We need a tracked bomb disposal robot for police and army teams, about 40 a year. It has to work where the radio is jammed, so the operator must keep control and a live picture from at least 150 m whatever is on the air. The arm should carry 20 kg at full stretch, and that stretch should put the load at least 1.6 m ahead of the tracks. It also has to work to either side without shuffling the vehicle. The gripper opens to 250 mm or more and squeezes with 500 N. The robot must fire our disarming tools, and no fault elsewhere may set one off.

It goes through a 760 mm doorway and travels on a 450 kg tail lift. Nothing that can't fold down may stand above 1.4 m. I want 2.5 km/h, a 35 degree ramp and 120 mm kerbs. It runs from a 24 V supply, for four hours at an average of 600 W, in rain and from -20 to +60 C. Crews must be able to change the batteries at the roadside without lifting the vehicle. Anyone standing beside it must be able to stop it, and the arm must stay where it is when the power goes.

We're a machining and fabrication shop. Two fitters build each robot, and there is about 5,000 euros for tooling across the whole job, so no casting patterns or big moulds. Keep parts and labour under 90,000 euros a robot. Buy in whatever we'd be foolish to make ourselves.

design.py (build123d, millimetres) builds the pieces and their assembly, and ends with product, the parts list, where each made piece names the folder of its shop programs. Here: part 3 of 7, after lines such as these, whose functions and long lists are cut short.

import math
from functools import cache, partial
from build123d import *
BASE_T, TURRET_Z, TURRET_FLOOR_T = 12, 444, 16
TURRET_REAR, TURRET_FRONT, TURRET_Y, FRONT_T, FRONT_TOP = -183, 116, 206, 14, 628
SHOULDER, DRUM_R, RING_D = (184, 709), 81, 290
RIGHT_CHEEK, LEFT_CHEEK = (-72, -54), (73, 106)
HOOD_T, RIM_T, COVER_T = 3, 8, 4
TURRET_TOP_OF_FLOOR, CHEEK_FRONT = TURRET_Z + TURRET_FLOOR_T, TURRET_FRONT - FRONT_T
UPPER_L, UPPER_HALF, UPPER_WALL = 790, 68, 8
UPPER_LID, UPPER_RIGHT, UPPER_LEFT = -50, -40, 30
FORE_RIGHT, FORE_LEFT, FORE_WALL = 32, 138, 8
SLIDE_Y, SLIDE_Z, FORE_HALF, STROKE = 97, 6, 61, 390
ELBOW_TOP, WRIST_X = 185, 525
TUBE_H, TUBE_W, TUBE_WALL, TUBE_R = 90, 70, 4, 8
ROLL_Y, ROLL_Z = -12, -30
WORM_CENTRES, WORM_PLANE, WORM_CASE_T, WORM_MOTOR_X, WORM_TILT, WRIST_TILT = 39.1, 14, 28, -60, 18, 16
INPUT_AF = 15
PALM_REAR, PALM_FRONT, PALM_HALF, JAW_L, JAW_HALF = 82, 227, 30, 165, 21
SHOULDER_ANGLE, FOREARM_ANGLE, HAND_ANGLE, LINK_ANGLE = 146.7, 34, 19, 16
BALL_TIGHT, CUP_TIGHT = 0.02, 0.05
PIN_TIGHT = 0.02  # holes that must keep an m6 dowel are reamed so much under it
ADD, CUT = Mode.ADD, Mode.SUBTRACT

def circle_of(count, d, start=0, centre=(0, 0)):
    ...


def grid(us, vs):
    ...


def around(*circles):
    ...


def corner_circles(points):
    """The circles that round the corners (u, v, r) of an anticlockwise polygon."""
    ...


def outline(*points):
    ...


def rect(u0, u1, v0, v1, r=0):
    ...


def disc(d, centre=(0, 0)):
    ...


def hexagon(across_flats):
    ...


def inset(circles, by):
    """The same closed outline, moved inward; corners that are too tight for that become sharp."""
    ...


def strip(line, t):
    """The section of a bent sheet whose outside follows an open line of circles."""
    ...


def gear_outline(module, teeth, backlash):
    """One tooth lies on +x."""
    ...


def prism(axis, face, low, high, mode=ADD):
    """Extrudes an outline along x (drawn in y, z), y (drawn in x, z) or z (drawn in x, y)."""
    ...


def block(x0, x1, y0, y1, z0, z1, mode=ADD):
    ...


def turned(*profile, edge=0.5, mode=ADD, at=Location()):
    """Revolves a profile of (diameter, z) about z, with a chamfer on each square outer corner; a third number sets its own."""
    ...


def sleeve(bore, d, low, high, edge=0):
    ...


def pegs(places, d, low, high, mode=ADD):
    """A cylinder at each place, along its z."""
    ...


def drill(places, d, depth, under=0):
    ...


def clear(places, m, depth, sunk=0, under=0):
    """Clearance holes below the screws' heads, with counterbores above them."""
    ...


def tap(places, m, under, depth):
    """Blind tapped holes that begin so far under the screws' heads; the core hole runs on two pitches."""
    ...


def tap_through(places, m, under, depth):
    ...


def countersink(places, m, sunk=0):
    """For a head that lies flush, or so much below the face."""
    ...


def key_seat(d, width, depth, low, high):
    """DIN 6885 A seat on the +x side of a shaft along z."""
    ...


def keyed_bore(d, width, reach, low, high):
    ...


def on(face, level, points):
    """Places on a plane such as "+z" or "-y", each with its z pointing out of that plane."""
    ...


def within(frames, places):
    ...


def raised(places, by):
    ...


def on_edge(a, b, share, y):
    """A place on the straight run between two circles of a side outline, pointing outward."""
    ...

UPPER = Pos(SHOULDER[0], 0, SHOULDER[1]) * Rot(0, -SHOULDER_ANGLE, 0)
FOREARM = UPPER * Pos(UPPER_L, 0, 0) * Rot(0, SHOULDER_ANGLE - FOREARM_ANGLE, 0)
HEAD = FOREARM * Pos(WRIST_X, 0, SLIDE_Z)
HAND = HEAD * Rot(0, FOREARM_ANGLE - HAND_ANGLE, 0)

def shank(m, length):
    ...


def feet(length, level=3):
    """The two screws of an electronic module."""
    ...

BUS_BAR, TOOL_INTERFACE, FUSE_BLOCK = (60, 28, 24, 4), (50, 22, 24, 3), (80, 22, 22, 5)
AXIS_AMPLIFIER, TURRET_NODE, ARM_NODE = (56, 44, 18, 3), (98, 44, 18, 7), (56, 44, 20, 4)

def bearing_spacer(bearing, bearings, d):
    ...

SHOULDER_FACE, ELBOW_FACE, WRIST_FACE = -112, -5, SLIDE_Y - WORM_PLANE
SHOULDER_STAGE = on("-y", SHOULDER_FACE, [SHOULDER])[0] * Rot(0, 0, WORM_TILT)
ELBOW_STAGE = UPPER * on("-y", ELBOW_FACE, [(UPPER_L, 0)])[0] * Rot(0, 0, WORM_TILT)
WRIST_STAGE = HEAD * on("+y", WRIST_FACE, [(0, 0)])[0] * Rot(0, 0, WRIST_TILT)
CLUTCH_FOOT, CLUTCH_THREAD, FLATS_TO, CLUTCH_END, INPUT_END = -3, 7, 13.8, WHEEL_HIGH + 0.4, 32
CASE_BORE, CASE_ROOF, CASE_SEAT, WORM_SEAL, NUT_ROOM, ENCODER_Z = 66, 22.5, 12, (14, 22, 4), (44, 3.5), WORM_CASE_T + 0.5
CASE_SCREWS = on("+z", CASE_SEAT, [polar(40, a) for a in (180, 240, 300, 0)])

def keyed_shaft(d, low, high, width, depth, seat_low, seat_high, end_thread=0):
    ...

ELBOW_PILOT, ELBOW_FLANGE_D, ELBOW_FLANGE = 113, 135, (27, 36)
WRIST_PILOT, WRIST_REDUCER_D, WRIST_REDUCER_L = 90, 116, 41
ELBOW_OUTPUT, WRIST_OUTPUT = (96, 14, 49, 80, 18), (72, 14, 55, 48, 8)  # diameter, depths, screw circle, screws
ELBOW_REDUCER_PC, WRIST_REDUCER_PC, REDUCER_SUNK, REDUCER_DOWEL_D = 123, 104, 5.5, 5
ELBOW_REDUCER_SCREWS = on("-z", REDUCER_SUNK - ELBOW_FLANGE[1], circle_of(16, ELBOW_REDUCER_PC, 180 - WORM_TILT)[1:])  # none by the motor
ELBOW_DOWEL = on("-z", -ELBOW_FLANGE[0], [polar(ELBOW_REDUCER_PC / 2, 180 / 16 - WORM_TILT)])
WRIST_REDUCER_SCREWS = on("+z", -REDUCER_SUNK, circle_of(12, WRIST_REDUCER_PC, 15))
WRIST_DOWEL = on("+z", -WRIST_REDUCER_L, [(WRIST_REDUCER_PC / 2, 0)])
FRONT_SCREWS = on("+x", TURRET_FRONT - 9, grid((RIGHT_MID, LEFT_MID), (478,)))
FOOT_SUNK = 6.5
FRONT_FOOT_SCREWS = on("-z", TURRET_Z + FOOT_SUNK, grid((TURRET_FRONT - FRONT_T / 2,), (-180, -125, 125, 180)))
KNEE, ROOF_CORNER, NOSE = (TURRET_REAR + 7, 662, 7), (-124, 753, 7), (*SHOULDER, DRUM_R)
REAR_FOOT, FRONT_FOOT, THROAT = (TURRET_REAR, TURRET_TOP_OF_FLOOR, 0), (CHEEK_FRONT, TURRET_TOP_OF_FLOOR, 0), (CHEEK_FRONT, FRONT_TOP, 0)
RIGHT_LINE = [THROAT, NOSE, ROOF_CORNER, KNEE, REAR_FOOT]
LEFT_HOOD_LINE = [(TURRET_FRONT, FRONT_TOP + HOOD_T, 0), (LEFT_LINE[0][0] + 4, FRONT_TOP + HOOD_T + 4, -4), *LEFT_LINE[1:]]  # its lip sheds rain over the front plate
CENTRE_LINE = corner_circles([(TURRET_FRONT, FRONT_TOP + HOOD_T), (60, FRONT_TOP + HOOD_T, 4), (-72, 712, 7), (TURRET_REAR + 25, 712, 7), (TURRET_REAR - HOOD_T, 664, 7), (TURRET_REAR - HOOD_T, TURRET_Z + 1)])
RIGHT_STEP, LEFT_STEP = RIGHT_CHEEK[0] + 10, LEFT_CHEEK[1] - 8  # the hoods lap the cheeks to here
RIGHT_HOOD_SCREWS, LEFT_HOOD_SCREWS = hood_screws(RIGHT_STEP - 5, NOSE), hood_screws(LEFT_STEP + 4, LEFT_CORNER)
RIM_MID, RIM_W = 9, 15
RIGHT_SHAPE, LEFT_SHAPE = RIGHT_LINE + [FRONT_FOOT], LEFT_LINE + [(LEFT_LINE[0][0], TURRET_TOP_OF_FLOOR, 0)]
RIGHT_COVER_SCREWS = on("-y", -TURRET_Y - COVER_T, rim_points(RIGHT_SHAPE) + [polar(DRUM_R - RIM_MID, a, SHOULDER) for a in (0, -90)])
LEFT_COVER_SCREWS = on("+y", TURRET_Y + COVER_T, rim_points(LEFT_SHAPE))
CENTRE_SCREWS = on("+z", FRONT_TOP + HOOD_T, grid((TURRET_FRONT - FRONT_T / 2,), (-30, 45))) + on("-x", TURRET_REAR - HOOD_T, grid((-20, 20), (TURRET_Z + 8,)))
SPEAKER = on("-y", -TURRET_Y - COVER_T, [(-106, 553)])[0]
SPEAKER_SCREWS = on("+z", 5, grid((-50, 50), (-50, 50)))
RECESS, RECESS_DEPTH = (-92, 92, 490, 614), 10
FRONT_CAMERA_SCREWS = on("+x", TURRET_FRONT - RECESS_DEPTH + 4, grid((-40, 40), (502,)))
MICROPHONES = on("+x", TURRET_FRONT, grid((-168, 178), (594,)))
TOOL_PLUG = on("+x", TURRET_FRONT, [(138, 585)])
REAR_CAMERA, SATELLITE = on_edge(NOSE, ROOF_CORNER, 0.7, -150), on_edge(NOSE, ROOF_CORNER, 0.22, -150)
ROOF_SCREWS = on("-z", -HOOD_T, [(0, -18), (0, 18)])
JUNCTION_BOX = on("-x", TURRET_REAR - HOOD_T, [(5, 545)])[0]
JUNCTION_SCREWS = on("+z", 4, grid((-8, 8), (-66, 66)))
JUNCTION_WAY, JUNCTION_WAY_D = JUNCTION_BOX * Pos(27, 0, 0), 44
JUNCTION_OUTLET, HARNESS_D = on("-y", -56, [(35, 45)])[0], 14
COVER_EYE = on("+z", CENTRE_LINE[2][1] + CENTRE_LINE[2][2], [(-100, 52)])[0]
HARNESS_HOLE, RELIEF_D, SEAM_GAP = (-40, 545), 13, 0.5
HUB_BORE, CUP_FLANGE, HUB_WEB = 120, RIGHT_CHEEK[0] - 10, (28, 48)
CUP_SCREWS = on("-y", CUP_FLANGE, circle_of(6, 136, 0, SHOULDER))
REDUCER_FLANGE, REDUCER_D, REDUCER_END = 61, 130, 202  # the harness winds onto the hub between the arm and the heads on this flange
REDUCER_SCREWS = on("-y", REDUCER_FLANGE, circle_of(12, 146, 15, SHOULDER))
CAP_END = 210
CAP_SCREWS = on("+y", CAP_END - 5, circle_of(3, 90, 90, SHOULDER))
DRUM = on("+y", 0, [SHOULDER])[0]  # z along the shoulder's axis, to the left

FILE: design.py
def make_turret_front():
    with BuildPart() as p:
        block(CHEEK_FRONT, TURRET_FRONT, -TURRET_Y, TURRET_Y, TURRET_TOP_OF_FLOOR, FRONT_TOP)
        prism("x", rect(*RECESS, 6.5), TURRET_FRONT - RECESS_DEPTH, TURRET_FRONT, CUT)
        prism("x", disc(18, (0, 560)), CHEEK_FRONT, TURRET_FRONT, CUT)  # camera lead
        clear(FRONT_SCREWS, 6, FRONT_T - 9, 9)
        tap(FRONT_FOOT_SCREWS, 6, TURRET_FLOOR_T - FOOT_SUNK, 13)
        tap(CENTRE_SCREWS[:2], 4, HOOD_T, 9)
        tap_through(FRONT_CAMERA_SCREWS, 4, 4, FRONT_T - RECESS_DEPTH)
        tap_through(MICROPHONES + TOOL_PLUG, 12, 0, FRONT_T)
    return p.part


def make_right_hood():
    with BuildPart() as p:
        prism("y", strip(RIGHT_LINE, HOOD_T), -TURRET_Y, RIGHT_STEP)
        clear(RIGHT_HOOD_SCREWS, 4, HOOD_T)
        clear(within([REAR_CAMERA, SATELLITE], ROOF_SCREWS), 5, HOOD_T)
        drill([REAR_CAMERA], 12.5, HOOD_T)  # lead
    return p.part


def make_left_hood():
    with BuildPart() as p:
        prism("y", strip(LEFT_HOOD_LINE, HOOD_T), LEFT_STEP, TURRET_Y)
        clear(LEFT_HOOD_SCREWS, 4, HOOD_T)
    return p.part


def rim(shape, low, screws):
    with BuildPart() as p:
        prism("y", around(*inset(shape, HOOD_T)), low, low + RIM_T)
        prism("y", around(*inset(shape, RIM_W)), low, low + RIM_T, CUT)
        tap_through(screws, 4, COVER_T, RIM_T)
    return p.part


def make_right_rim():
    return rim(RIGHT_SHAPE, -TURRET_Y, RIGHT_COVER_SCREWS)


def make_left_rim():
    return rim(LEFT_SHAPE, TURRET_Y - RIM_T, LEFT_COVER_SCREWS)


def make_right_cover():
    with BuildPart() as p:
        prism("y", around((TURRET_FRONT, TURRET_Z, 0), (TURRET_FRONT, FRONT_TOP, 0), NOSE, ROOF_CORNER, KNEE, (TURRET_REAR, TURRET_Z, 0)), -TURRET_Y - COVER_T, -TURRET_Y)
        clear(RIGHT_COVER_SCREWS, 4, COVER_T)
        drill([SPEAKER], 98, COVER_T)
        tap_through(within(SPEAKER, SPEAKER_SCREWS), 4, 5, COVER_T)
    return p.part


def make_left_cover():
    with BuildPart() as p:
        prism("y", around((TURRET_FRONT, TURRET_Z, 0), *LEFT_HOOD_LINE[:-1], (TURRET_REAR, TURRET_Z, 0)), TURRET_Y, TURRET_Y + COVER_T)
        clear(LEFT_COVER_SCREWS, 4, COVER_T)
    return p.part


def make_centre_cover():
    """Closes the slot between the cheeks, under the arm."""
    with BuildPart() as p:
        prism("y", strip(CENTRE_LINE, HOOD_T), RIGHT_CHEEK[1] + SEAM_GAP, LEFT_CHEEK[0] - SEAM_GAP)
        clear(CENTRE_SCREWS, 4, HOOD_T)
        drill([JUNCTION_WAY], JUNCTION_WAY_D, HOOD_T)
        tap_through(within(JUNCTION_BOX, JUNCTION_SCREWS), 3, 4, HOOD_T)
        clear([COVER_EYE], 6, HOOD_T)
    return p.part


def seam(face, outward):
    """Sealant between the centre cover and a cheek; it also stops the cheek's relief hole"""
    with BuildPart() as p:
        prism("y", disc(RELIEF_D, THROAT[:2]), *sorted((face, face + 6 * outward)))
        block(CHEEK_FRONT, TURRET_FRONT, -TURRET_Y, TURRET_Y, TURRET_Z, FRONT_TOP, CUT)
        prism("y", strip(CENTRE_LINE, HOOD_T), *sorted((face, face - SEAM_GAP * outward)))
    return p.part


def make_right_seam():
    return seam(RIGHT_CHEEK[1], -1)


def make_left_seam():
    return seam(LEFT_CHEEK[0], 1)


def make_junction_box():
    """On the turret's back; the arm harness leaves through the gland in its top."""
    with BuildPart() as p:
        prism("z", rect(-55, 55, -56, 56, 6), 0, 84)
        prism("z", rect(-14, 14, -73, 73, 5), 0, 4)
        prism("z", rect(-51, 51, -52, 52, 4), 0, 80, CUT)
        block(-20, 51, -45, 25, 14, 60)  # terminals
        turned((0, 0), (26, 0), (26, 5), (22, 5), (22, 16, 2), (0, 16), at=JUNCTION_OUTLET)
        pegs([JUNCTION_OUTLET], HARNESS_D, -4, 16, CUT)
        clear(JUNCTION_SCREWS, 3, 4)
    return p.part


def make_loudspeaker():
    with BuildPart() as p:
        prism("z", rect(-60, 60, -60, 60, 4), 0, 5)
        turned((0, -48), (60, -48), (96, -10), (96, 5), (108, 5), (108, 9), (100, 9), (88, 1), (78, 1), (78, 10), (56, 20), (14, 26), (0, 26), edge=0)
        clear(SPEAKER_SCREWS, 4, 5)
    return p.part


FRONT_LENSES = [on_edge((TURRET_FRONT - 4, 512, 0), (TURRET_FRONT + 14, 596, 0), 0.58, y) for y in (-53, 0, 53)]


def make_front_camera():
    """Driving camera between two lamps, looking a little down."""
    back = TURRET_FRONT - RECESS_DEPTH
    with BuildPart() as p:
        prism("y", outline((back, 494), (back + 4, 494), (back + 4, 510), (TURRET_FRONT - 4, 512), (TURRET_FRONT + 14, 596), (back + 8, 608), (back, 608)), -85, 85)
        for at, d in zip(FRONT_LENSES, (52, 38, 52)):
            turned((d - 22, 0), (d, -2), (d, 5), (d - 22, 5), edge=1, at=at)
        clear(FRONT_CAMERA_SCREWS, 4, 4)
    return p.part


@cache
def make_microphone():
    with BuildPart() as p:
        shank(12, FRONT_T)
        turned((0, 0), (42, 0), (42, 14, 2), (0, 14))
        drill(on("+z", 14, circle_of(4, 28, 45) + [(0, 0)]), 4, 2)
    return p.part


def make_tool_plug():
    """Angled socket for a disarming tool, with its plug hanging down."""
    with BuildPart() as p:
        shank(12, FRONT_T)
        prism("z", rect(-9, 9, -40, 16, 3), 0, 18)
        turned((0, 0), (16, 0), (16, 18), (9, 34), (0, 34), at=on("-y", -40, [(0, 9)])[0])
    return p.part


def make_rear_camera():
    """Driving camera on its pedestal, looking back and down."""
    with BuildPart() as p:
        block(-14, 14, -30, 30, 0, 32)
        prism("y", outline((-105, 30, 14), (-10, 30), (30, 36, 4), (30, 68, 6), (-28, 76, 8), (-112, 58, 10)), -36, 36)
        pegs(on("-y", -36, [(-12, 56)]), 14, 0, 13)  # angled plug
        drill(ROOF_SCREWS, 5, 10, HOOD_T)
    return p.part


def make_satellite_antenna():
    with BuildPart() as p:
        prism("z", rect(-50, 50, -32, 32, 4), 0, 5)
        with BuildSketch(Plane.XY.offset(5)):
            RectangleRounded(58, 52, 5)
        with BuildSketch(Plane.XY.offset(33)):
            RectangleRounded(28, 26, 3)
        loft()
        pegs(on("-x", -20, [(-12, 12)]), 11, 0, 22)  # plug
        drill(ROOF_SCREWS, 5, 10, HOOD_T)
    return p.part


# ---------------------------------------------------------------- shoulder; z runs to the left along its axis

HUB_SCREWS_AT = HUB_WEB[0] - 10
ARM_HUB_SCREWS = on("-y", HUB_SCREWS_AT, circle_of(12, 96))  # in the upper arm's frame
ARM_AXIS = on("+y", 0, [(0, 0)])[0]
SHOULDER_BEARING, SHOULDER_BEARING_AT, TRUNNION_END = (60, 95, 18), -80, -82  # 6012
CROSS_BEARING, CROSS_BEARING_AT, CROSS_SHAFT_END = (20, 42, 12), -104, 80  # 6004


def make_shoulder_reducer_case():
    with BuildPart() as p:
        turned((116.1, REDUCER_FLANGE), (2 * DRUM_R, REDUCER_FLANGE), (2 * DRUM_R, LEFT_CHEEK[0]), (REDUCER_D - 0.1, LEFT_CHEEK[0]), (REDUCER_D - 0.1, REDUCER_END), (0, REDUCER_END), (0, 120), (116.1, 120))
        clear(within(DRUM.inverse(), REDUCER_SCREWS), 8, LEFT_CHEEK[0] - REDUCER_FLANGE)
        drill(within(DRUM.inverse(), CAP_SCREWS), 5, 11, CAP_END - 5 - REDUCER_END)
    return p.part


def make_shoulder_reducer_output():
    with BuildPart() as p:
        turned((22, HUB_WEB[1] - 4), (49.96, HUB_WEB[1] - 4), (49.96, HUB_WEB[1]), (116, HUB_WEB[1]), (116, 119.9), (30.1, 119.9), (30.1, HUB_WEB[1] + 1.9), (22, HUB_WEB[1] + 1.9))
        drill(within(ARM_AXIS.inverse(), ARM_HUB_SCREWS), 8, 18, 30)
    return p.part


def make_shoulder_reducer_input():
    with BuildPart() as p:
        sleeve(0, 30, HUB_WEB[1] + 2, 119.9)
        prism("z", Rot(0, 0, -WORM_TILT) * hexagon(INPUT_AF + 0.05), HUB_WEB[1], CROSS_SHAFT_END + 2, CUT)
    return p.part


def make_drum_cap():
    with BuildPart() as p:
        turned((157, LEFT_STEP + 0.5), (2 * DRUM_R, LEFT_STEP + 0.5), (2 * DRUM_R, LEFT_CHEEK[1]), (165, LEFT_CHEEK[1]), (165, CAP_END, 3), (0, CAP_END), (0, REDUCER_END), (157, REDUCER_END))
        clear(within(DRUM.inverse(), CAP_SCREWS), 5, 3, 5)
    return p.part


def make_trunnion():
    """Carries the arm's right side, and is clamped by the hub's screws. The reducer locates the arm, so this shoulder stands clear of its bearing"""
    seat = SHOULDER_BEARING_AT + SHOULDER_BEARING[2] + 0.5
    with BuildPart() as p:
        turned((44, TRUNNION_END), (60, TRUNNION_END, 1), (60, seat), (68, seat), (68, HUB_SCREWS_AT), (114, HUB_SCREWS_AT), (114, HUB_WEB[0]), (49.96, HUB_WEB[0]), (49.96, HUB_WEB[0] + 4), (44, HUB_WEB[0] + 4))
        clear(within(ARM_AXIS.inverse(), ARM_HUB_SCREWS), 8, 10)
    return p.part


def make_bearing_cup():
    """Holds the trunnion's bearing and the cross shaft's, whose seals keep the grease in the worm case on its end"""
    end, seat, cross_seat = RIGHT_CHEEK[1] - 0.5, SHOULDER_BEARING[1] - BALL_TIGHT, CROSS_BEARING[1] - BALL_TIGHT
    pilot, room = CASE_BORE - 0.04, SHOULDER_FACE + NUT_ROOM[1]
    with BuildPart() as p:
        turned((54, SHOULDER_FACE - 3), (pilot, SHOULDER_FACE - 3), (pilot, SHOULDER_FACE), (104, SHOULDER_FACE), (104, CUP_FLANGE), (150, CUP_FLANGE), (150, RIGHT_CHEEK[0]),
               (HUB_BORE - 0.12, RIGHT_CHEEK[0]), (HUB_BORE - 0.12, end), (seat, end), (seat, SHOULDER_BEARING_AT), (87, SHOULDER_BEARING_AT), (87, -92), (cross_seat, -92), (cross_seat, CROSS_BEARING_AT),
               (36, CROSS_BEARING_AT), (36, room), (NUT_ROOM[0], room), (NUT_ROOM[0], SHOULDER_FACE), (54, SHOULDER_FACE))
        clear(within(DRUM.inverse(), CUP_SCREWS), 6, 10)
        tap(within(DRUM.inverse() * SHOULDER_STAGE, CASE_SCREWS), 5, CASE_SEAT, 11)
    return p.part

def cross_shaft_blank():
    """In the worm stage's frame"""
    end, collar = SHOULDER_FACE - CROSS_SHAFT_END, SHOULDER_FACE - CROSS_BEARING_AT - CROSS_BEARING[2]
    with BuildPart() as p:
        turned((0, end), (18, end), (18, collar - 5), (25, collar - 5), (25, collar), (20, collar), (20, CLUTCH_FOOT), (18, CLUTCH_FOOT), (18, CLUTCH_END - 0.1),
               (WORM_SEAL[0], CLUTCH_END - 0.1), (WORM_SEAL[0], INPUT_END), (0, INPUT_END))
    return p.part


def make_cross_shaft():
    """Takes the worm wheel's turns through the hub to the reducer"""
    end = SHOULDER_FACE - CROSS_SHAFT_END
    with BuildPart() as p:
        add(cross_shaft_blank())
        for low, high in ((end, end + 32), (CLUTCH_FOOT, CLUTCH_END)):
            prism("z", Face(Wire.make_circle(12), [hexagon(INPUT_AF).outer_wire()]), low, high, CUT)
    return p.part


# ---------------------------------------------------------------- upper arm; x runs from the shoulder to the elbow

RIBS, RIB_T = [140 + 78 * k for k in range(6)], 12
LID_BOSSES, LID_BOSS_Z, LID_BOSS_R = (608, 686), 52, 5.5  # these screws stand further out, to pass the elbow motor
LID_SCREWS = on("-y", UPPER_LID + 4.5, grid(RIBS, (-40, 40)) + grid(LID_BOSSES, (-LID_BOSS_Z, LID_BOSS_Z)))
WALL_MID = UPPER_HALF - UPPER_WALL / 2
LID_EDGE_POINTS = grid((179, 335, 565, 740), (-WALL_MID, WALL_MID)) + [(UPPER_L + WALL_MID, 0)]
LID_NOTCH, LID_SEAT = 9, 3
LID_EDGE_SCREWS = on("-y", UPPER_RIGHT - LID_SEAT, LID_EDGE_POINTS)
ARM_BUFFERS = on("-z", -UPPER_HALF, grid((257, 296, 335), (12,)))
HARNESS_COVER_T, HAND_HOLE = 3, on("-z", -UPPER_HALF, [(112, -8)])
HARNESS_COVER_SCREWS = on("-z", -UPPER_HALF - HARNESS_COVER_T, grid((70, RIBS[0]), (-26, 16)))
RIM_SCREWS = within([Rot(0, 60 * k - 90, 0) for k in range(4)], on("-x", -DRUM_R, [(-46, 0)]))
ARM_GLAND = on("+y", UPPER_LEFT, [(112, 0)])[0] * Rot(0, 0, SHOULDER_ANGLE + 90)  # its outlet points along its x
AMPLIFIER_SEAT, ELBOW_FLOOR, ELBOW_SEAT, MOTOR_ROOM_END, ELBOW_STEP = 16, 0, ELBOW_FACE + ELBOW_FLANGE[0], UPPER_L - 62, UPPER_L - 69
ELBOW_AMPLIFIER = on("-y", AMPLIFIER_SEAT, [((RIBS[-2] + RIBS[-1]) / 2, 0)])[0] * Rot(0, 0, 90)
LID_START, LID_BEVEL, LID_POCKET = DRUM_R + 3, 6, 7


def elbow_room(half, r):
    """From the last rib round the elbow, past the bosses of the lid's screws; r is that of its corners."""
    aside = math.sqrt((r + LID_BOSS_R) ** 2 - (half - r - LID_BOSS_Z) ** 2) + 0.01
    wall = [(RIBS[-1] + RIB_T / 2 + r, half - r, r), *[c for x in LID_BOSSES for c in ((x - aside, half - r, r), (x, LID_BOSS_Z, -LID_BOSS_R), (x + aside, half - r, r))]]
    return around(*[(x, -z, size) for x, z, size in wall], (UPPER_L, 0, half), *wall[::-1])


def make_upper_arm():
    """A ribbed channel, open to the right, with the shoulder's hub at one end."""
    inner, floor = UPPER_HALF - UPPER_WALL, UPPER_LEFT - UPPER_WALL
    neck = math.sqrt((DRUM_R + 20) ** 2 - (UPPER_HALF + 20) ** 2)
    with BuildPart() as p:
        prism("y", around((0, 0, UPPER_HALF), (UPPER_L, 0, UPPER_HALF)), UPPER_RIGHT, UPPER_LEFT)
        prism("y", around((0, 0, DRUM_R), (neck + 0.01, -UPPER_HALF - 20, -20), (100, -UPPER_HALF, 0), (100, UPPER_HALF, 0), (neck + 0.01, UPPER_HALF + 20, -20)), UPPER_RIGHT, UPPER_LEFT)
        prism("y", disc(2 * DRUM_R), RIGHT_CHEEK[1] + 2, UPPER_LEFT + 5)
        prism("y", disc(124), UPPER_LEFT, HUB_WEB[1])
        prism("y", disc(HUB_BORE), RIGHT_CHEEK[1], HUB_WEB[0], CUT)
        prism("y", disc(50), HUB_WEB[0], HUB_WEB[1], CUT)
        for a, b in zip([LID_START] + RIBS, RIBS):
            prism("y", rect(a + RIB_T / 2, b - RIB_T / 2, -inner, inner, 10.5), UPPER_RIGHT, AMPLIFIER_SEAT if b == RIBS[-1] else floor, CUT)
        prism("y", elbow_room(inner, 10.5), UPPER_RIGHT, ELBOW_FLOOR, CUT)
        prism("y", rect(RIBS[-1] + RIB_T / 2, MOTOR_ROOM_END, -46, 46, 10.5), ELBOW_FLOOR, AMPLIFIER_SEAT, CUT)
        prism("y", rect(RIBS[0] - 20, RIBS[-1] + 20, -14, 14), UPPER_RIGHT, UPPER_RIGHT + 28, CUT)  # harness way through the ribs
        prism("y", disc(ELBOW_PILOT, (UPPER_L, 0)), ELBOW_FLOOR, UPPER_LEFT, CUT)
        block(ELBOW_STEP, UPPER_L + UPPER_HALF, ELBOW_SEAT, UPPER_LEFT, -UPPER_HALF, UPPER_HALF, CUT)  # for the reducer's flange
        clear(ARM_HUB_SCREWS, 8, 20, under=10)
        tap(LID_SCREWS, 4, UPPER_RIGHT - UPPER_LID - 4.5, 12)
        tap(LID_EDGE_SCREWS, 4, LID_SEAT, 10.5)
        tap(within(UPPER.inverse() * ELBOW_STAGE, ELBOW_REDUCER_SCREWS), 5, ELBOW_FLANGE[1] - ELBOW_FLANGE[0] - REDUCER_SUNK, 13.5)
        drill(within(UPPER.inverse() * ELBOW_STAGE, ELBOW_DOWEL), REDUCER_DOWEL_D - PIN_TIGHT, 9)
        tap_through(ARM_BUFFERS[::2], 6, 0, UPPER_WALL)
        tap(ARM_BUFFERS[1:2], 6, 0, 10)  # into a rib
        tap_through([ARM_GLAND], 20, 0, UPPER_WALL)
        drill(HAND_HOLE, 24, UPPER_WALL)
        tap(HARNESS_COVER_SCREWS, 4, HARNESS_COVER_T, 9)
        tap(RIM_SCREWS, 5, 0, 11)
        tap(within(ELBOW_AMPLIFIER, feet(AXIS_AMPLIFIER[0])), 3, 3, 6.5)
    return p.part


def make_harness_cover():
    """On the arm's leading face, over the hole by which the cores are laid behind the gland."""
    with BuildPart() as p:
        prism("z", rect(58, 150, -34, 24, 3), -UPPER_HALF - HARNESS_COVER_T, -UPPER_HALF)
        clear(HARNESS_COVER_SCREWS, 4, HARNESS_COVER_T)
    return p.part


def make_arm_gland():
    """Right-angled; it grips the harness's sheath, and the cores go on through its thread"""
    outlet = on("+x", 0, [(0, 13)])[0]
    with BuildPart() as p:
        turned((0, -6), (20, -6), (20, 0), (24, 0), (24, 24, 2), (0, 24))
        turned((0, 0), (20, 0), (20, 30, 2), (0, 30), at=outlet)
        pegs([outlet], HARNESS_D, 14, 30, CUT)
    return p.part


def make_upper_arm_lid():
    inner = UPPER_HALF - UPPER_WALL - 2
    with BuildPart() as p:
        prism("y", around((0, 0, UPPER_HALF), (UPPER_L, 0, UPPER_HALF)), UPPER_LID, UPPER_RIGHT)
        chamfer(p.faces().sort_by(Axis.Y)[0].edges(), LID_BEVEL)
        prism("y", disc(2 * DRUM_R + 1), UPPER_LID, UPPER_RIGHT, CUT)
        prism("y", elbow_room(inner, 10.5), UPPER_RIGHT - LID_POCKET, UPPER_RIGHT, CUT)
        for x, z in LID_EDGE_POINTS:  # notches for the screws along the edge
            prism("y", around((x, z, LID_NOTCH / 2), (x + 10 * (z == 0), z * 1.15, LID_NOTCH / 2)), UPPER_LID, UPPER_RIGHT - LID_SEAT, CUT)
        clear(LID_EDGE_SCREWS, 4, LID_SEAT)
        clear(LID_SCREWS, 4, 6, 4.5)
    return p.part


# ---------------------------------------------------------------- forearm; x runs from the elbow toward the wrist

FORE_LOW, FORE_HIGH, CHANNEL = SLIDE_Z - FORE_HALF, SLIDE_Z + FORE_HALF, FORE_HALF - FORE_WALL
SHOE_X, SHOE_T, LEDGE_Y, BEARER_X = -146, 14, 56, (-198, -172)
HOUSING_END, TONGUE, TONGUE_Y, SLEEVE_END, WIPER_T = SHOE_X + STROKE, 330, 44, 395, 3
LIP_T, LIP_GAP = 2, 1.6  # squeezed by a fifth
WIPER_X = SLEEVE_END + LIP_GAP
FLANGE_X, HEAD_REAR, HEAD_HALF = 408, 420 - WRIST_X, 68
ELBOW_LINE = corner_circles([(-207, FORE_LOW, 4), (HOUSING_END, FORE_LOW), (HOUSING_END, FORE_HIGH), (122, FORE_HIGH, 11), (62, ELBOW_TOP, 4), (-263, ELBOW_TOP, 4), (-266, 72, 4)])
ELBOW_WALL = inset(ELBOW_LINE, FORE_WALL / 2)
ELBOW_COVER_SCREWS = on("+y", FORE_LEFT + COVER_T, [tuple(on_edge(ELBOW_WALL[k], ELBOW_WALL[(k + 1) % 7], share, 0).position)[::2] for k, shares in (
    (0, (0.04, 0.35, 0.66, 0.97)), (2, (0.15,)), (3, (0.1, 0.85)), (4, (0.5, 0.95)), (5, (0.9,))) for share in shares])
ELBOW_OUTPUT_AT = FOREARM * on("-y", ELBOW_FACE, [(0, 0)])[0]
ELBOW_SCREWS = on("+y", LEDGE_Y - 6.5, circle_of(ELBOW_OUTPUT[4], ELBOW_OUTPUT[3], 180)[1:])  # none in the duct
# The harness lies in a covered duct below the slideway, and comes up behind the screw bearer
DUCT_HALF, DUCT_FLOOR, DUCT_END, DUCT_RIB, DUCT_COVER_T, CORE_H = 7, LEDGE_Y - 6.5, -219, 16, 2, 3
DUCT_SCREWS = on("+y", LEDGE_Y + DUCT_COVER_T, [(20, 0)] + grid((-60, -150), (-11.5, 11.5)))
CORE_CLIPS, CLIP_SCREW = on("+y", LEDGE_Y, grid((-214,), (42, 84))), on("+z", CORE_H, [(-14, 0)])
SLEEVE_SCREWS = on("-y", FORE_RIGHT + 6.5, grid((262, 287, 312), (SLIDE_Z - 53, SLIDE_Z + 53)))
WIPER_SCREWS = on("+x", WIPER_X + WIPER_T, grid((45,), (SLIDE_Z - 48, SLIDE_Z + 48)) + grid((118,), (SLIDE_Z - 55.5, SLIDE_Z + 55.5)))
BEARER_SCREWS = on("+y", 116, grid((sum(BEARER_X) / 2,), (-18, 58, 85)))
BELT_CENTRES, PULLEY_D, PULLEY_X = 115, 38.2, (-215, BEARER_X[0])  # HTD 5M, 24 teeth
PULLEY_KEY, SCREW_BEARING = (200, 212), (12, 32, 10)  # 6201
SCREW_SEAT, SCREW_BEARINGS = SCREW_BEARING[1] - BALL_TIGHT, (-BEARER_X[1], -BEARER_X[0] - SCREW_BEARING[2])
SCREW_AXIS = on("-x", 0, [(SLIDE_Y, SLIDE_Z)])[0]  # z runs to the rear
TELESCOPE_MOTOR = on("-x", 0, [(SLIDE_Y, SLIDE_Z + BELT_CENTRES)])[0]
TELESCOPE_MOTOR_SCREWS = on("+z", -BEARER_X[1] + 10, circle_of(4, 42, 45))
SLIDE_BUFFER = on("+x", BEARER_X[1], [(SLIDE_Y + 24, SLIDE_Z - 36)])
NUT_SCREWS = on("-x", SHOE_X - SHOE_T - 6, circle_of(4, 41, 45, (SLIDE_Y, SLIDE_Z)))
PLUG_SCREWS = [at for face, s in (("-z", -1), ("+z", 1)) for at in on(face, SLIDE_Z + s * TUBE_H / 2, grid((SHOE_X + 12, SHOE_X + 34), (SLIDE_Y + 8,)))]
CABLE_GUIDE_D, CABLE_GUIDE_L, CABLE_GUIDE_AT = 10, 490, (SLIDE_Y - 12, SLIDE_Z + 32)
PLUG_L, SCREW_GUARD_D, SCREW_GUARD = 45, 30, (SHOE_X + 27, 300)
CABLE_GUIDE = on("+x", BEARER_X[0], [CABLE_GUIDE_AT])
FLANGE_SCREWS = on("-x", FLANGE_X, grid((46, 88, 128), (SLIDE_Z - 60, SLIDE_Z + 60)))
AMPLIFIER_FLOOR = 46
TELESCOPE_AMPLIFIER, ARM_NODE_AT = on("+y", AMPLIFIER_FLOOR, grid((15,), (97, 147)))  # ahead of the motor, where a hand reaches their plugs
ELBOW_FIRING_AT, FUSE_BLOCK_AT = on("+y", AMPLIFIER_FLOOR, [(-80, 84), (-95, 160)])  # below and above the motor
PANEL = [on_edge(ELBOW_LINE[3], ELBOW_LINE[4], share, y) for share, y in ((0.78, 87), (0.54, 70), (0.54, 104), (0.27, 87))]
PANEL_SCREWS = within(PANEL[::3], on("+z", 0, grid((0,), (-24, 24))))
ELBOW_VENT = on_edge(ELBOW_LINE[6], ELBOW_LINE[0], 0.8, SLIDE_Y)  # the low corner while the forearm is raised
ELBOW_SHOE = Pos(-140, 87, ELBOW_TOP)
SHOE_SCREWS = on("+z", 3, [(-22, 0), (22, 0)])


def tube_section(grow, r):
    return rect(SLIDE_Y - TUBE_W / 2 - grow, SLIDE_Y + TUBE_W / 2 + grow, SLIDE_Z - TUBE_H / 2 - grow, SLIDE_Z + TUBE_H / 2 + grow, r)


def make_elbow_housing():
    """A tub, open to the left: the slide's channel below, motor and electronics above."""
    wall = inset(ELBOW_LINE, FORE_WALL)
    rear = [(*wall[k][:2], 10.5) for k in (5, 6, 0)]
    rib, ahead = (SLIDE_Z + CHANNEL, FORE_HIGH), HOUSING_END + 20
    with BuildPart() as p:
        prism("y", around(*ELBOW_LINE), FORE_RIGHT, FORE_LEFT)
        block(HOUSING_END, TONGUE - 0.3, FORE_RIGHT, TONGUE_Y, FORE_LOW, FORE_HIGH)
        prism("y", outline(*rear, (ahead, SLIDE_Z - CHANNEL), (ahead, rib[0]), (-165, rib[0]), (-165, rib[1]), (113, rib[1], 10.5), (*wall[4][:2], 10.5)), LEDGE_Y, FORE_LEFT, CUT)
        prism("y", rect(-160, 58, 72, 172, 10.5), AMPLIFIER_FLOOR, LEDGE_Y, CUT)
        for pocket in ((-160, -52, SLIDE_Z - 44, -DUCT_RIB), (-160, -52, DUCT_RIB, SLIDE_Z + 44), (52, HOUSING_END - 10, SLIDE_Z - 44, SLIDE_Z + 44)):
            prism("y", rect(*pocket, 10.5), FORE_RIGHT + FORE_WALL, LEDGE_Y, CUT)
        prism("y", rect(BEARER_X[0], 0, -DUCT_HALF, DUCT_HALF), DUCT_FLOOR, LEDGE_Y, CUT)
        prism("y", around((DUCT_END + 10.5, 0, 10.5), (BEARER_X[1] - 10.5, 0, 10.5)), DUCT_FLOOR, LEDGE_Y, CUT)
        prism("y", disc(ELBOW_OUTPUT[0] + 0.04), FORE_RIGHT, ELBOW_FACE + ELBOW_OUTPUT[2], CUT)
        prism("y", disc(24), FORE_RIGHT, LEDGE_Y, CUT)
        clear(ELBOW_SCREWS, 6, 8, 6.5)
        clear(SLEEVE_SCREWS, 6, 6, 6.5)
        tap(BEARER_SCREWS, 6, 116 - LEDGE_Y, 12)
        tap(ELBOW_COVER_SCREWS, 4, COVER_T, 9.5)
        tap(within(TELESCOPE_AMPLIFIER, feet(AXIS_AMPLIFIER[0])) + within(ARM_NODE_AT, feet(ARM_NODE[0])), 3, 3, 6.5)
        tap(within(ELBOW_FIRING_AT, feet(TOOL_INTERFACE[0])) + within(FUSE_BLOCK_AT, feet(FUSE_BLOCK[0])) + within(CORE_CLIPS, CLIP_SCREW), 3, 3, 6.5)
        tap(DUCT_SCREWS, 3, DUCT_COVER_T, 7.5)
        tap_through(PANEL + [ELBOW_VENT], 16, 0, FORE_WALL + 1)
        tap_through(PANEL_SCREWS, 4, 0, FORE_WALL + 1)
        tap_through(within(ELBOW_SHOE, SHOE_SCREWS), 6, 3, FORE_WALL)
        drill([ELBOW_SHOE], 12.5, FORE_WALL)  # camera lead
    return p.part


def make_duct_cover():
    """From the screw bearer to beyond the elbow's bore"""
    with BuildPart() as p:
        prism("y", rect(BEARER_X[1] + 0.5, 26, -DUCT_RIB, DUCT_RIB, 3), LEDGE_Y, LEDGE_Y + DUCT_COVER_T)
        clear(DUCT_SCREWS, 3, DUCT_COVER_T)
    return p.part


@cache
def make_core_clip():
    """Holds four cores side by side"""
    with BuildPart() as p:
        block(-18, 9, -4, 4, 0, CORE_H)
        block(-9, 9, -4, 4, CORE_H, CORE_H + 2)
        block(-DUCT_HALF, DUCT_HALF, -4, 4, 0, CORE_H, CUT)
        clear(CLIP_SCREW, 3, CORE_H)
    return p.part


def make_elbow_cover():
    with BuildPart() as p:
        prism("y", around(*ELBOW_LINE), FORE_LEFT, FORE_LEFT + COVER_T)
        clear(ELBOW_COVER_SCREWS, 4, COVER_T)
    return p.part


def make_screw_bearer():
    """Holds the lead screw's bearings and the motor above them"""
    rear, front = BEARER_X
    with BuildPart() as p:
        prism("x", outline((LEDGE_Y, -42), (136, -42), (136, 152, 8), (66, 152, 8), (66, 98, 8.5), (LEDGE_Y, 98)), rear, front)
        pegs([SCREW_AXIS], 26, -front, -rear, CUT)
        pegs([SCREW_AXIS], SCREW_SEAT, -front, 10 - front, CUT)
        pegs([SCREW_AXIS], SCREW_SEAT, -rear - 10, -rear, CUT)
        pegs([TELESCOPE_MOTOR], 28, -front, -rear, CUT)
        clear(within(TELESCOPE_MOTOR, TELESCOPE_MOTOR_SCREWS), 5, 10, 16)
        clear(BEARER_SCREWS, 6, 116 - LEDGE_Y, 20)
        tap(SLIDE_BUFFER, 4, 0, 9.5)
        drill(CABLE_GUIDE, CABLE_GUIDE_D + 0.2, front - rear, rear - front)
    return p.part


def make_screw_spacer():
    """Between the inner rings, so that the end screw's pull doesn't pass through the balls."""
    return bearing_spacer(SCREW_BEARING, SCREW_BEARINGS, 17)


def make_telescope_motor():
    face = -BEARER_X[1]
    with BuildPart() as p:
        turned((12.1, face + 3), (27.97, face + 3), (27.97, face), (52, face), (52, face - 45), (45, face - 45), (45, face - 150), (0, face - 150), (0, face - 30), (20.1, face - 30), (20.1, face - 20), (12.1, face - 20))
        drill(TELESCOPE_MOTOR_SCREWS, 5, 11, 10)
    return p.part


def make_telescope_motor_shaft():
    face = -BEARER_X[1]
    with BuildPart() as p:
        add(keyed_shaft(12, face - 29.9, -PULLEY_X[0] - 0.5, 4, 2.5, *PULLEY_KEY, 5))
        prism("z", disc(20), face - 29.9, face - 20.1)
    return p.part


def make_lead_screw():
    """Tr 20 x 4, rear end machined"""
    front, end = -BEARER_X[1], -PULLEY_X[0] - 0.5
    with BuildPart() as p:
        turned((0, -290), (20, -290), (20, front - 1), (17, front - 1), (17, front), (12, front), (12, end), (0, end))
        key_seat(12, 4, 2.5, *PULLEY_KEY)
        prism("z", disc(5), end - 12, end, CUT)
    return p.part


def make_lead_nut():
    face = SHOE_T - SHOE_X
    with BuildPart() as p:
        turned((20.1, face - 40), (30, face - 40), (30, face), (52, face), (52, face + 6), (20.1, face + 6))
        clear(within(SCREW_AXIS.inverse(), NUT_SCREWS), 5, 6)
    return p.part


@cache
def make_pulley():
    low, high = -PULLEY_X[1], -PULLEY_X[0]
    with BuildPart() as p:
        turned((0, low), (18, low), (18, low + 2), (42, low + 2), (42, low + 3), (PULLEY_D - 1.2, low + 3), (PULLEY_D - 1.2, high - 1), (42, high - 1), (42, high), (0, high), edge=0)
        keyed_bore(12, 4, 7.8, low, high)
    return p.part


def make_toothed_belt():
    with BuildPart() as p:
        for grow, mode in ((1.2, ADD), (-0.6, CUT)):
            prism("x", around(*[(SLIDE_Y, SLIDE_Z + z, PULLEY_D / 2 + grow) for z in (0, BELT_CENTRES)]), PULLEY_X[0] + 3, PULLEY_X[0] + 12, mode)
    return p.part


def make_cable_guide():
    """Leads the wrist harness past the lead screw into the inner tube"""
    with BuildPart() as p:
        sleeve(CABLE_GUIDE_D - 2, CABLE_GUIDE_D, 0, CABLE_GUIDE_L)
    return p.part


def make_screw_guard():
    """Goes out with the tube, and keeps the harness's rolling loop off the lead screw"""
    with BuildPart() as p:
        sleeve(SCREW_GUARD_D - 2, SCREW_GUARD_D, -SCREW_GUARD[1], -SCREW_GUARD[0])
    return p.part


def make_inner_tube():
    with BuildPart() as p:
        prism("x", tube_section(0, TUBE_R), SHOE_X, FLANGE_X)
        prism("x", tube_section(-TUBE_WALL, TUBE_R - TUBE_WALL), SHOE_X, FLANGE_X, CUT)
        clear(PLUG_SCREWS, 5, TUBE_WALL)
        countersink(PLUG_SCREWS, 5)
    return p.part


def make_tube_flange():
    with BuildPart() as p:
        prism("x", rect(FORE_RIGHT, FORE_LEFT + COVER_T, SLIDE_Z - HEAD_HALF, SLIDE_Z + HEAD_HALF, 3), FLANGE_X, WRIST_X + HEAD_REAR)
        prism("x", tube_section(-TUBE_WALL, TUBE_R - TUBE_WALL), FLANGE_X, WRIST_X + HEAD_REAR, CUT)
        clear(FLANGE_SCREWS, 6, 12)
    return p.part


def make_tube_plug():
    with BuildPart() as p:
        prism("x", tube_section(-TUBE_WALL - 0.1, 5), SHOE_X, SHOE_X + PLUG_L)
        prism("x", disc(30.2, (SLIDE_Y, SLIDE_Z)), SHOE_X, SHOE_X + PLUG_L, CUT)
        drill(CABLE_GUIDE, 11, 200, -200)
        tap(NUT_SCREWS, 5, 6 + SHOE_T, 12)
        tap(PLUG_SCREWS, 5, TUBE_WALL + 0.1, 10)
    return p.part


def make_slide_shoe():
    """Runs in the housing's channel; its notch passes over the duct's cover"""
    with BuildPart() as p:
        prism("x", rect(LEDGE_Y + 0.3, FORE_LEFT - 0.3, SLIDE_Z - CHANNEL + 0.3, SLIDE_Z + CHANNEL - 0.3, 3), SHOE_X - SHOE_T, SHOE_X)
        prism("x", rect(LEDGE_Y - 10, LEDGE_Y + 6, -DUCT_RIB - 3, DUCT_RIB + 3, 4.5), SHOE_X - SHOE_T, SHOE_X, CUT)
        prism("x", disc(30.2, (SLIDE_Y, SLIDE_Z)), SHOE_X - SHOE_T, SHOE_X, CUT)
        drill(CABLE_GUIDE, 11, 200, -200)
        clear(NUT_SCREWS, 5, SHOE_T, under=6)
    return p.part


LINER_L, LINER_T = 36, 5


def make_guide_sleeve():
    with BuildPart() as p:
        block(HOUSING_END, SLEEVE_END, FORE_RIGHT, FORE_LEFT + COVER_T, FORE_LOW, FORE_HIGH)
        block(HOUSING_END, TONGUE, FORE_RIGHT, TONGUE_Y, FORE_LOW, FORE_HIGH, CUT)
        prism("x", tube_section(2, 10.5), HOUSING_END, SLEEVE_END, CUT)
        prism("x", tube_section(LINER_T, 12), SLEEVE_END - LINER_L - 0.2, SLEEVE_END, CUT)
        tap(SLEEVE_SCREWS, 6, TONGUE_Y - FORE_RIGHT - 6.5, 12)
        tap(WIPER_SCREWS, 4, WIPER_T + LIP_GAP, 9)
    return p.part


def make_slide_liner():
    with BuildPart() as p:
        prism("x", tube_section(LINER_T - 0.05, 12), SLEEVE_END - LINER_L - 0.1, SLEEVE_END - 0.1)
        prism("x", tube_section(0.3, TUBE_R), SLEEVE_END - LINER_L - 0.1, SLEEVE_END, CUT)
    return p.part


def wiper(low, t, gap):
    with BuildPart() as p:
        prism("x", rect(FORE_RIGHT, FORE_LEFT + COVER_T, FORE_LOW, FORE_HIGH, 2), low, low + t)
        prism("x", tube_section(gap, TUBE_R + gap), low, low + t, CUT)
        clear(WIPER_SCREWS, 4, 6)
    return p.part


def make_wiper_lip():
    """At its free thickness; it presses on the tube all round"""
    return wiper(SLEEVE_END - (LIP_T - LIP_GAP) / 2, LIP_T, -0.2)


def make_wiper_plate():
    return wiper(WIPER_X, WIPER_T, 0.8)


# ---------------------------------------------------------------- wrist head; the origin is on the pitch axis

HEAD_LINE = [(HEAD_REAR, -HEAD_HALF, 0), (0, 0, HEAD_HALF), (HEAD_REAR, HEAD_HALF, 0)]
HEAD_COVER_SCREWS = on("+y", FORE_LEFT + COVER_T, grid((-75, -5), (4 - HEAD_HALF, HEAD_HALF - 4)) + [(HEAD_HALF - 4, 0)])
HEAD_FLOOR = WRIST_FACE - WRIST_REDUCER_L


def make_wrist_head():
    inner = HEAD_HALF - FORE_WALL
    with BuildPart() as p:
        prism("y", around(*HEAD_LINE), FORE_RIGHT, FORE_LEFT)
        prism("y", around((HEAD_REAR + 22.5, 10.5 - inner, 10.5), (0, 0, inner), (HEAD_REAR + 22.5, inner - 10.5, 10.5)), HEAD_FLOOR, FORE_LEFT, CUT)
        block(HEAD_REAR, HEAD_REAR + 25, SLIDE_Y - 31, FORE_LEFT, -42, 42, CUT)  # the motor's tail passes here
        prism("y", disc(WRIST_PILOT), FORE_RIGHT, HEAD_FLOOR, CUT)
        tap_through(within(HEAD.inverse() * WRIST_STAGE, WRIST_REDUCER_SCREWS), 5, WRIST_REDUCER_L - REDUCER_SUNK, HEAD_FLOOR - FORE_RIGHT)
        drill(within(HEAD.inverse() * WRIST_STAGE, WRIST_DOWEL), REDUCER_DOWEL_D - PIN_TIGHT, HEAD_FLOOR - FORE_RIGHT)
        tap(within(HEAD.inverse() * FOREARM, FLANGE_SCREWS), 6, 12, 10)
        tap(HEAD_COVER_SCREWS, 4, COVER_T, 9.5)
    return p.part


def make_head_cover():
    with BuildPart() as p:
        prism("y", around(*HEAD_LINE), FORE_LEFT, FORE_LEFT + COVER_T)
        clear(HEAD_COVER_SCREWS, 4, COVER_T)
    return p.part


# ---------------------------------------------------------------- wrist; x runs along the gripper from the pitch axis

FRAME_X, FRAME_Y, FRAME_Z, FRAME_FLOOR = (-48, 68), (-50, 30), (-82, 40), 16
ROLL_MODULE, ROLL_BACKLASH, ROLL_TEETH, ROLL_PINION_TEETH, ROLL_GEAR_X = 1.5, 0.1, 48, 18, (-58.5, -48.5)
ROLL_BEARING, ROLL_BEARINGS = (50, 65, 7), (-48, 52)  # 6810
ROLL_SEAT, ROLL_CENTRES = ROLL_BEARING[1] - BALL_TIGHT, ROLL_MODULE * (ROLL_TEETH + ROLL_PINION_TEETH) / 2
ROLL_AXIS = on("+x", 0, [(ROLL_Y, ROLL_Z)])[0]  # z runs toward the jaws
ROLL_MOTOR = on("+x", 0, [(ROLL_Y - ROLL_CENTRES, ROLL_Z)])[0]
ROLL_PINION_AT = ROLL_MOTOR * Rot(0, 0, 180 / ROLL_PINION_TEETH)
PLATE_X, ROLL_KEY, GEAR_MOTOR_SHAFT = (-74, -66), (-63.5, -49.5), 12
ROLL_REAR, ROLL_HUB_D, ROLL_PINION_X = PLATE_X[1] + 0.5, 62, (-64, ROLL_GEAR_X[1])
ROLL_SHOULDER_D, ROLL_MOTOR_END, END_WASHER = 17, ROLL_PINION_X[1] - 0.5, (5.3, 15, 2)
ROLL_GEAR_SCREWS = within([Rot(0, 0, a) for a in (100, 180, 260)], on("+x", ROLL_HUB_D / 2 - 0.5, [(0, -61.5)]))
PITCH_SCREWS = within(HAND.inverse() * WRIST_STAGE, on("-z", FRAME_FLOOR + 6.5 - WRIST_FACE, circle_of(8, WRIST_OUTPUT[3])))
PLATE_POSTS = [(-38, 24), (18, 24), (-40, -72)]
PLATE_SCREWS, ROLL_LEAD = on("-x", PLATE_X[0], PLATE_POSTS), on("-x", PLATE_X[0], [(-10, 20)])
ROLL_MOTOR_L, ROLL_MOTOR_PC = 124, 35
ROLL_MOTOR_SCREWS = on("+z", PLATE_X[1] - 4.5, circle_of(4, ROLL_MOTOR_PC, 45))
SLIP_RING_SCREWS = on("-z", PLATE_X[0] - 3, [(0, -24), (0, 24)])
BARREL, BARREL_R, SHELL_T, SHELL_END, BARREL_END, SHELL_BAND = (-58, ROLL_Z), 44, 3, -150, -215, (12, 0.5)
FRONT_SHELL_SCREWS = on("-y", FRAME_Y[0] - SHELL_T, grid((-39, 58), (FRAME_Z[1] - 8,)) + grid((-20, 36), (FRAME_Z[0] + 4,)))
REAR_SHELL_SCREWS = on("+z", FRAME_Z[1], grid((sum(PLATE_X) / 2,), (-22, 2))) + on("-z", FRAME_Z[0], [(sum(PLATE_X) / 2, -5)])
TOOL_FLANGE = (76, PALM_REAR)
TOOL_SCREWS = on("-z", TOOL_FLANGE[0], circle_of(4, 63, 45))
TOOL_DOWEL = on("+z", PALM_REAR, [(31.5, 0)])
JAW_MOTOR_FACE, JAW_MOTOR_L, JAW_MOTOR_PC, ROLL_BORE, PALM_BORE, SPIGOT_END = 72, 134, 33, 46, 21, PALM_REAR + 3
JAW_MOTOR_SCREWS = on("+z", PALM_REAR - 4.5, circle_of(4, JAW_MOTOR_PC, 45))


def make_wrist_frame():
    """A tub, open to the right, whose end walls carry the roll shaft."""
    rear, front = ROLL_BEARINGS
    with BuildPart() as p:
        prism("x", rect(*FRAME_Y, *FRAME_Z), *FRAME_X)
        fillet(p.edges().filter_by(Axis.X).group_by(Axis.Y)[-1], 6)
        prism("y", rect(-31, 48, FRAME_Z[0] + 8, FRAME_Z[1] - 8, 8.5), FRAME_Y[0], FRAME_FLOOR, CUT)
        prism("y", disc(WRIST_OUTPUT[0] + 0.04), WRIST_FACE - WRIST_OUTPUT[2], FRAME_Y[1], CUT)
        prism("y", disc(20), FRAME_FLOOR, FRAME_Y[1], CUT)
        pegs([ROLL_AXIS], 55, *FRAME_X, CUT)
        pegs([ROLL_AXIS], ROLL_SEAT, rear, rear + ROLL_BEARING[2], CUT)
        pegs([ROLL_AXIS], ROLL_SEAT, front, FRAME_X[1], CUT)
        drill(raised(ROLL_LEAD, PLATE_X[0] - FRAME_X[0]), 13, 20)  # leads to the slip ring and the roll motor; it runs on past the tub's corner
        clear(PITCH_SCREWS, 6, 6, 6.5)
        tap(PLATE_SCREWS, 5, FRAME_X[0] - PLATE_X[0], 11)
        tap(FRONT_SHELL_SCREWS, 3, SHELL_T, 8)
    return p.part


def roll_shaft_blank():
    seat = ROLL_BEARINGS[1] + ROLL_BEARING[2]
    with BuildPart() as p:
        turned((ROLL_BORE, ROLL_REAR, 0.3), (50, ROLL_REAR), (50, seat), (52, seat), (52, TOOL_FLANGE[0]), (80, TOOL_FLANGE[0]), (80, PALM_REAR), (PALM_BORE - 0.02, PALM_REAR),
               (PALM_BORE - 0.02, SPIGOT_END), (12.5, SPIGOT_END, 0), (12.5, JAW_MOTOR_FACE + 2.5, 0), (25, JAW_MOTOR_FACE + 2.5), (25, JAW_MOTOR_FACE, 0), (ROLL_BORE, JAW_MOTOR_FACE))
    return p.part


def make_roll_shaft():
    """Hollow for the jaw motor and the camera's lead beside it; the palm is screwed to its flange and centred by its spigot."""
    with BuildPart() as p:
        add(roll_shaft_blank())
        clear(TOOL_SCREWS, 6, 6)
        drill(TOOL_DOWEL, 6 - PIN_TIGHT, 6)
        drill(on("+z", PALM_REAR, [(0, 20.5)]), 4.8, PALM_REAR - JAW_MOTOR_FACE)  # camera lead
        clear(JAW_MOTOR_SCREWS, 4, 6, 4.5)
        drill(ROLL_GEAR_SCREWS, 4.1, 10)
    return p.part


def roll_gear_blank():
    low, high = ROLL_GEAR_X
    with BuildPart() as p:
        turned((49.96, ROLL_REAR), (ROLL_HUB_D, ROLL_REAR), (ROLL_HUB_D, low), (ROLL_MODULE * (ROLL_TEETH + 2), low), (ROLL_MODULE * (ROLL_TEETH + 2), high), (54, high),
               (54, ROLL_BEARINGS[0]), (49.96, ROLL_BEARINGS[0]), edge=0.3)
    return p.part


def make_roll_gear():
    """Three set screws reach into holes in the shaft: they carry the torque, and the pull on the gripper"""
    with BuildPart() as p:
        add(roll_gear_blank())
        prism("z", gear_outline(ROLL_MODULE, ROLL_TEETH, ROLL_BACKLASH), ROLL_REAR, ROLL_BEARINGS[0], Mode.INTERSECT)
        tap_through(ROLL_GEAR_SCREWS, 4, -1, 8)
    return p.part


def roll_pinion_blank():
    with BuildPart() as p:
        sleeve(GEAR_MOTOR_SHAFT, ROLL_MODULE * (ROLL_PINION_TEETH + 2), *ROLL_PINION_X, 0.3)
    return p.part


def make_roll_pinion():
    with BuildPart() as p:
        add(roll_pinion_blank())
        prism("z", gear_outline(ROLL_MODULE, ROLL_PINION_TEETH, ROLL_BACKLASH), PLATE_X[1], ROLL_GEAR_X[1], Mode.INTERSECT)
        keyed_bore(GEAR_MOTOR_SHAFT, 4, 7.8, *ROLL_PINION_X)
    return p.part


def wrist_section(grow, hollow=True):
    """The block with the motor's barrel on its right, in y and z, and the hollow between their tops."""
    (y0, y1), (z0, z1), blend = FRAME_Y, FRAME_Z, 7
    reach = math.sqrt((BARREL_R + blend) ** 2 - (BARREL[0] - y0 + SHELL_T + blend) ** 2) + 0.01
    edge = y0 - SHELL_T
    return around(*inset([(y1 - 6, z0 + 6, 6), (y1 - 6, z1 - 6, 6), (edge + 4, z1 - 4, 4), *[(edge - blend, ROLL_Z + reach, -blend)] * hollow, (*BARREL, BARREL_R), (edge + 10, z0 + 10, 10)], -grow))


def make_roll_motor_plate():
    """Stands on three posts behind the gears"""
    with BuildPart() as p:
        prism("x", wrist_section(-SHELL_T - 0.2), *PLATE_X)
        pegs(on("+x", PLATE_X[1], PLATE_POSTS), 12, 0, FRAME_X[0] - PLATE_X[1])
        pegs([ROLL_AXIS], 24, *PLATE_X, CUT)
        pegs([ROLL_MOTOR], 25, *PLATE_X, CUT)
        drill(ROLL_LEAD, 13, 8)
        clear(PLATE_SCREWS, 5, FRAME_X[0] - PLATE_X[0])
        clear(within(ROLL_MOTOR, ROLL_MOTOR_SCREWS), 4, 4, 4.5)
        tap_through(within(ROLL_AXIS, SLIP_RING_SCREWS), 3, 3, 8)
        tap(REAR_SHELL_SCREWS, 3, SHELL_T + 0.2, 8)
    return p.part


def gear_motor(d, screw_circle, *rear):
    """Planetary, with its amplifier in the rear cap; z = 0 is its face, and the shaft points to +z."""
    turned((GEAR_MOTOR_SHAFT + 0.1, 2), (24.97, 2), (24.97, 0), (d, 0, 1), *rear, (0, -20), (GEAR_MOTOR_SHAFT + 0.1, -20))
    drill(on("+z", 0, circle_of(4, screw_circle, 45)), 4, 10)


def make_roll_motor():
    with BuildPart() as p:
        gear_motor(42, ROLL_MOTOR_PC, (42, -58), (40, -58), (40, -ROLL_MOTOR_L), (0, -ROLL_MOTOR_L))
    return p.part

def make_roll_motor_shaft():
    """The pinion slides on over its key; a screw and washer in the end draw it against the shoulder"""
    with BuildPart() as p:
        add(keyed_shaft(GEAR_MOTOR_SHAFT - 0.02, PLATE_X[0] - 19.9, ROLL_MOTOR_END, 4, 2.5, *ROLL_KEY, 5))
        prism("z", disc(ROLL_SHOULDER_D), PLATE_X[0] + 2.5, ROLL_PINION_X[0])
    return p.part
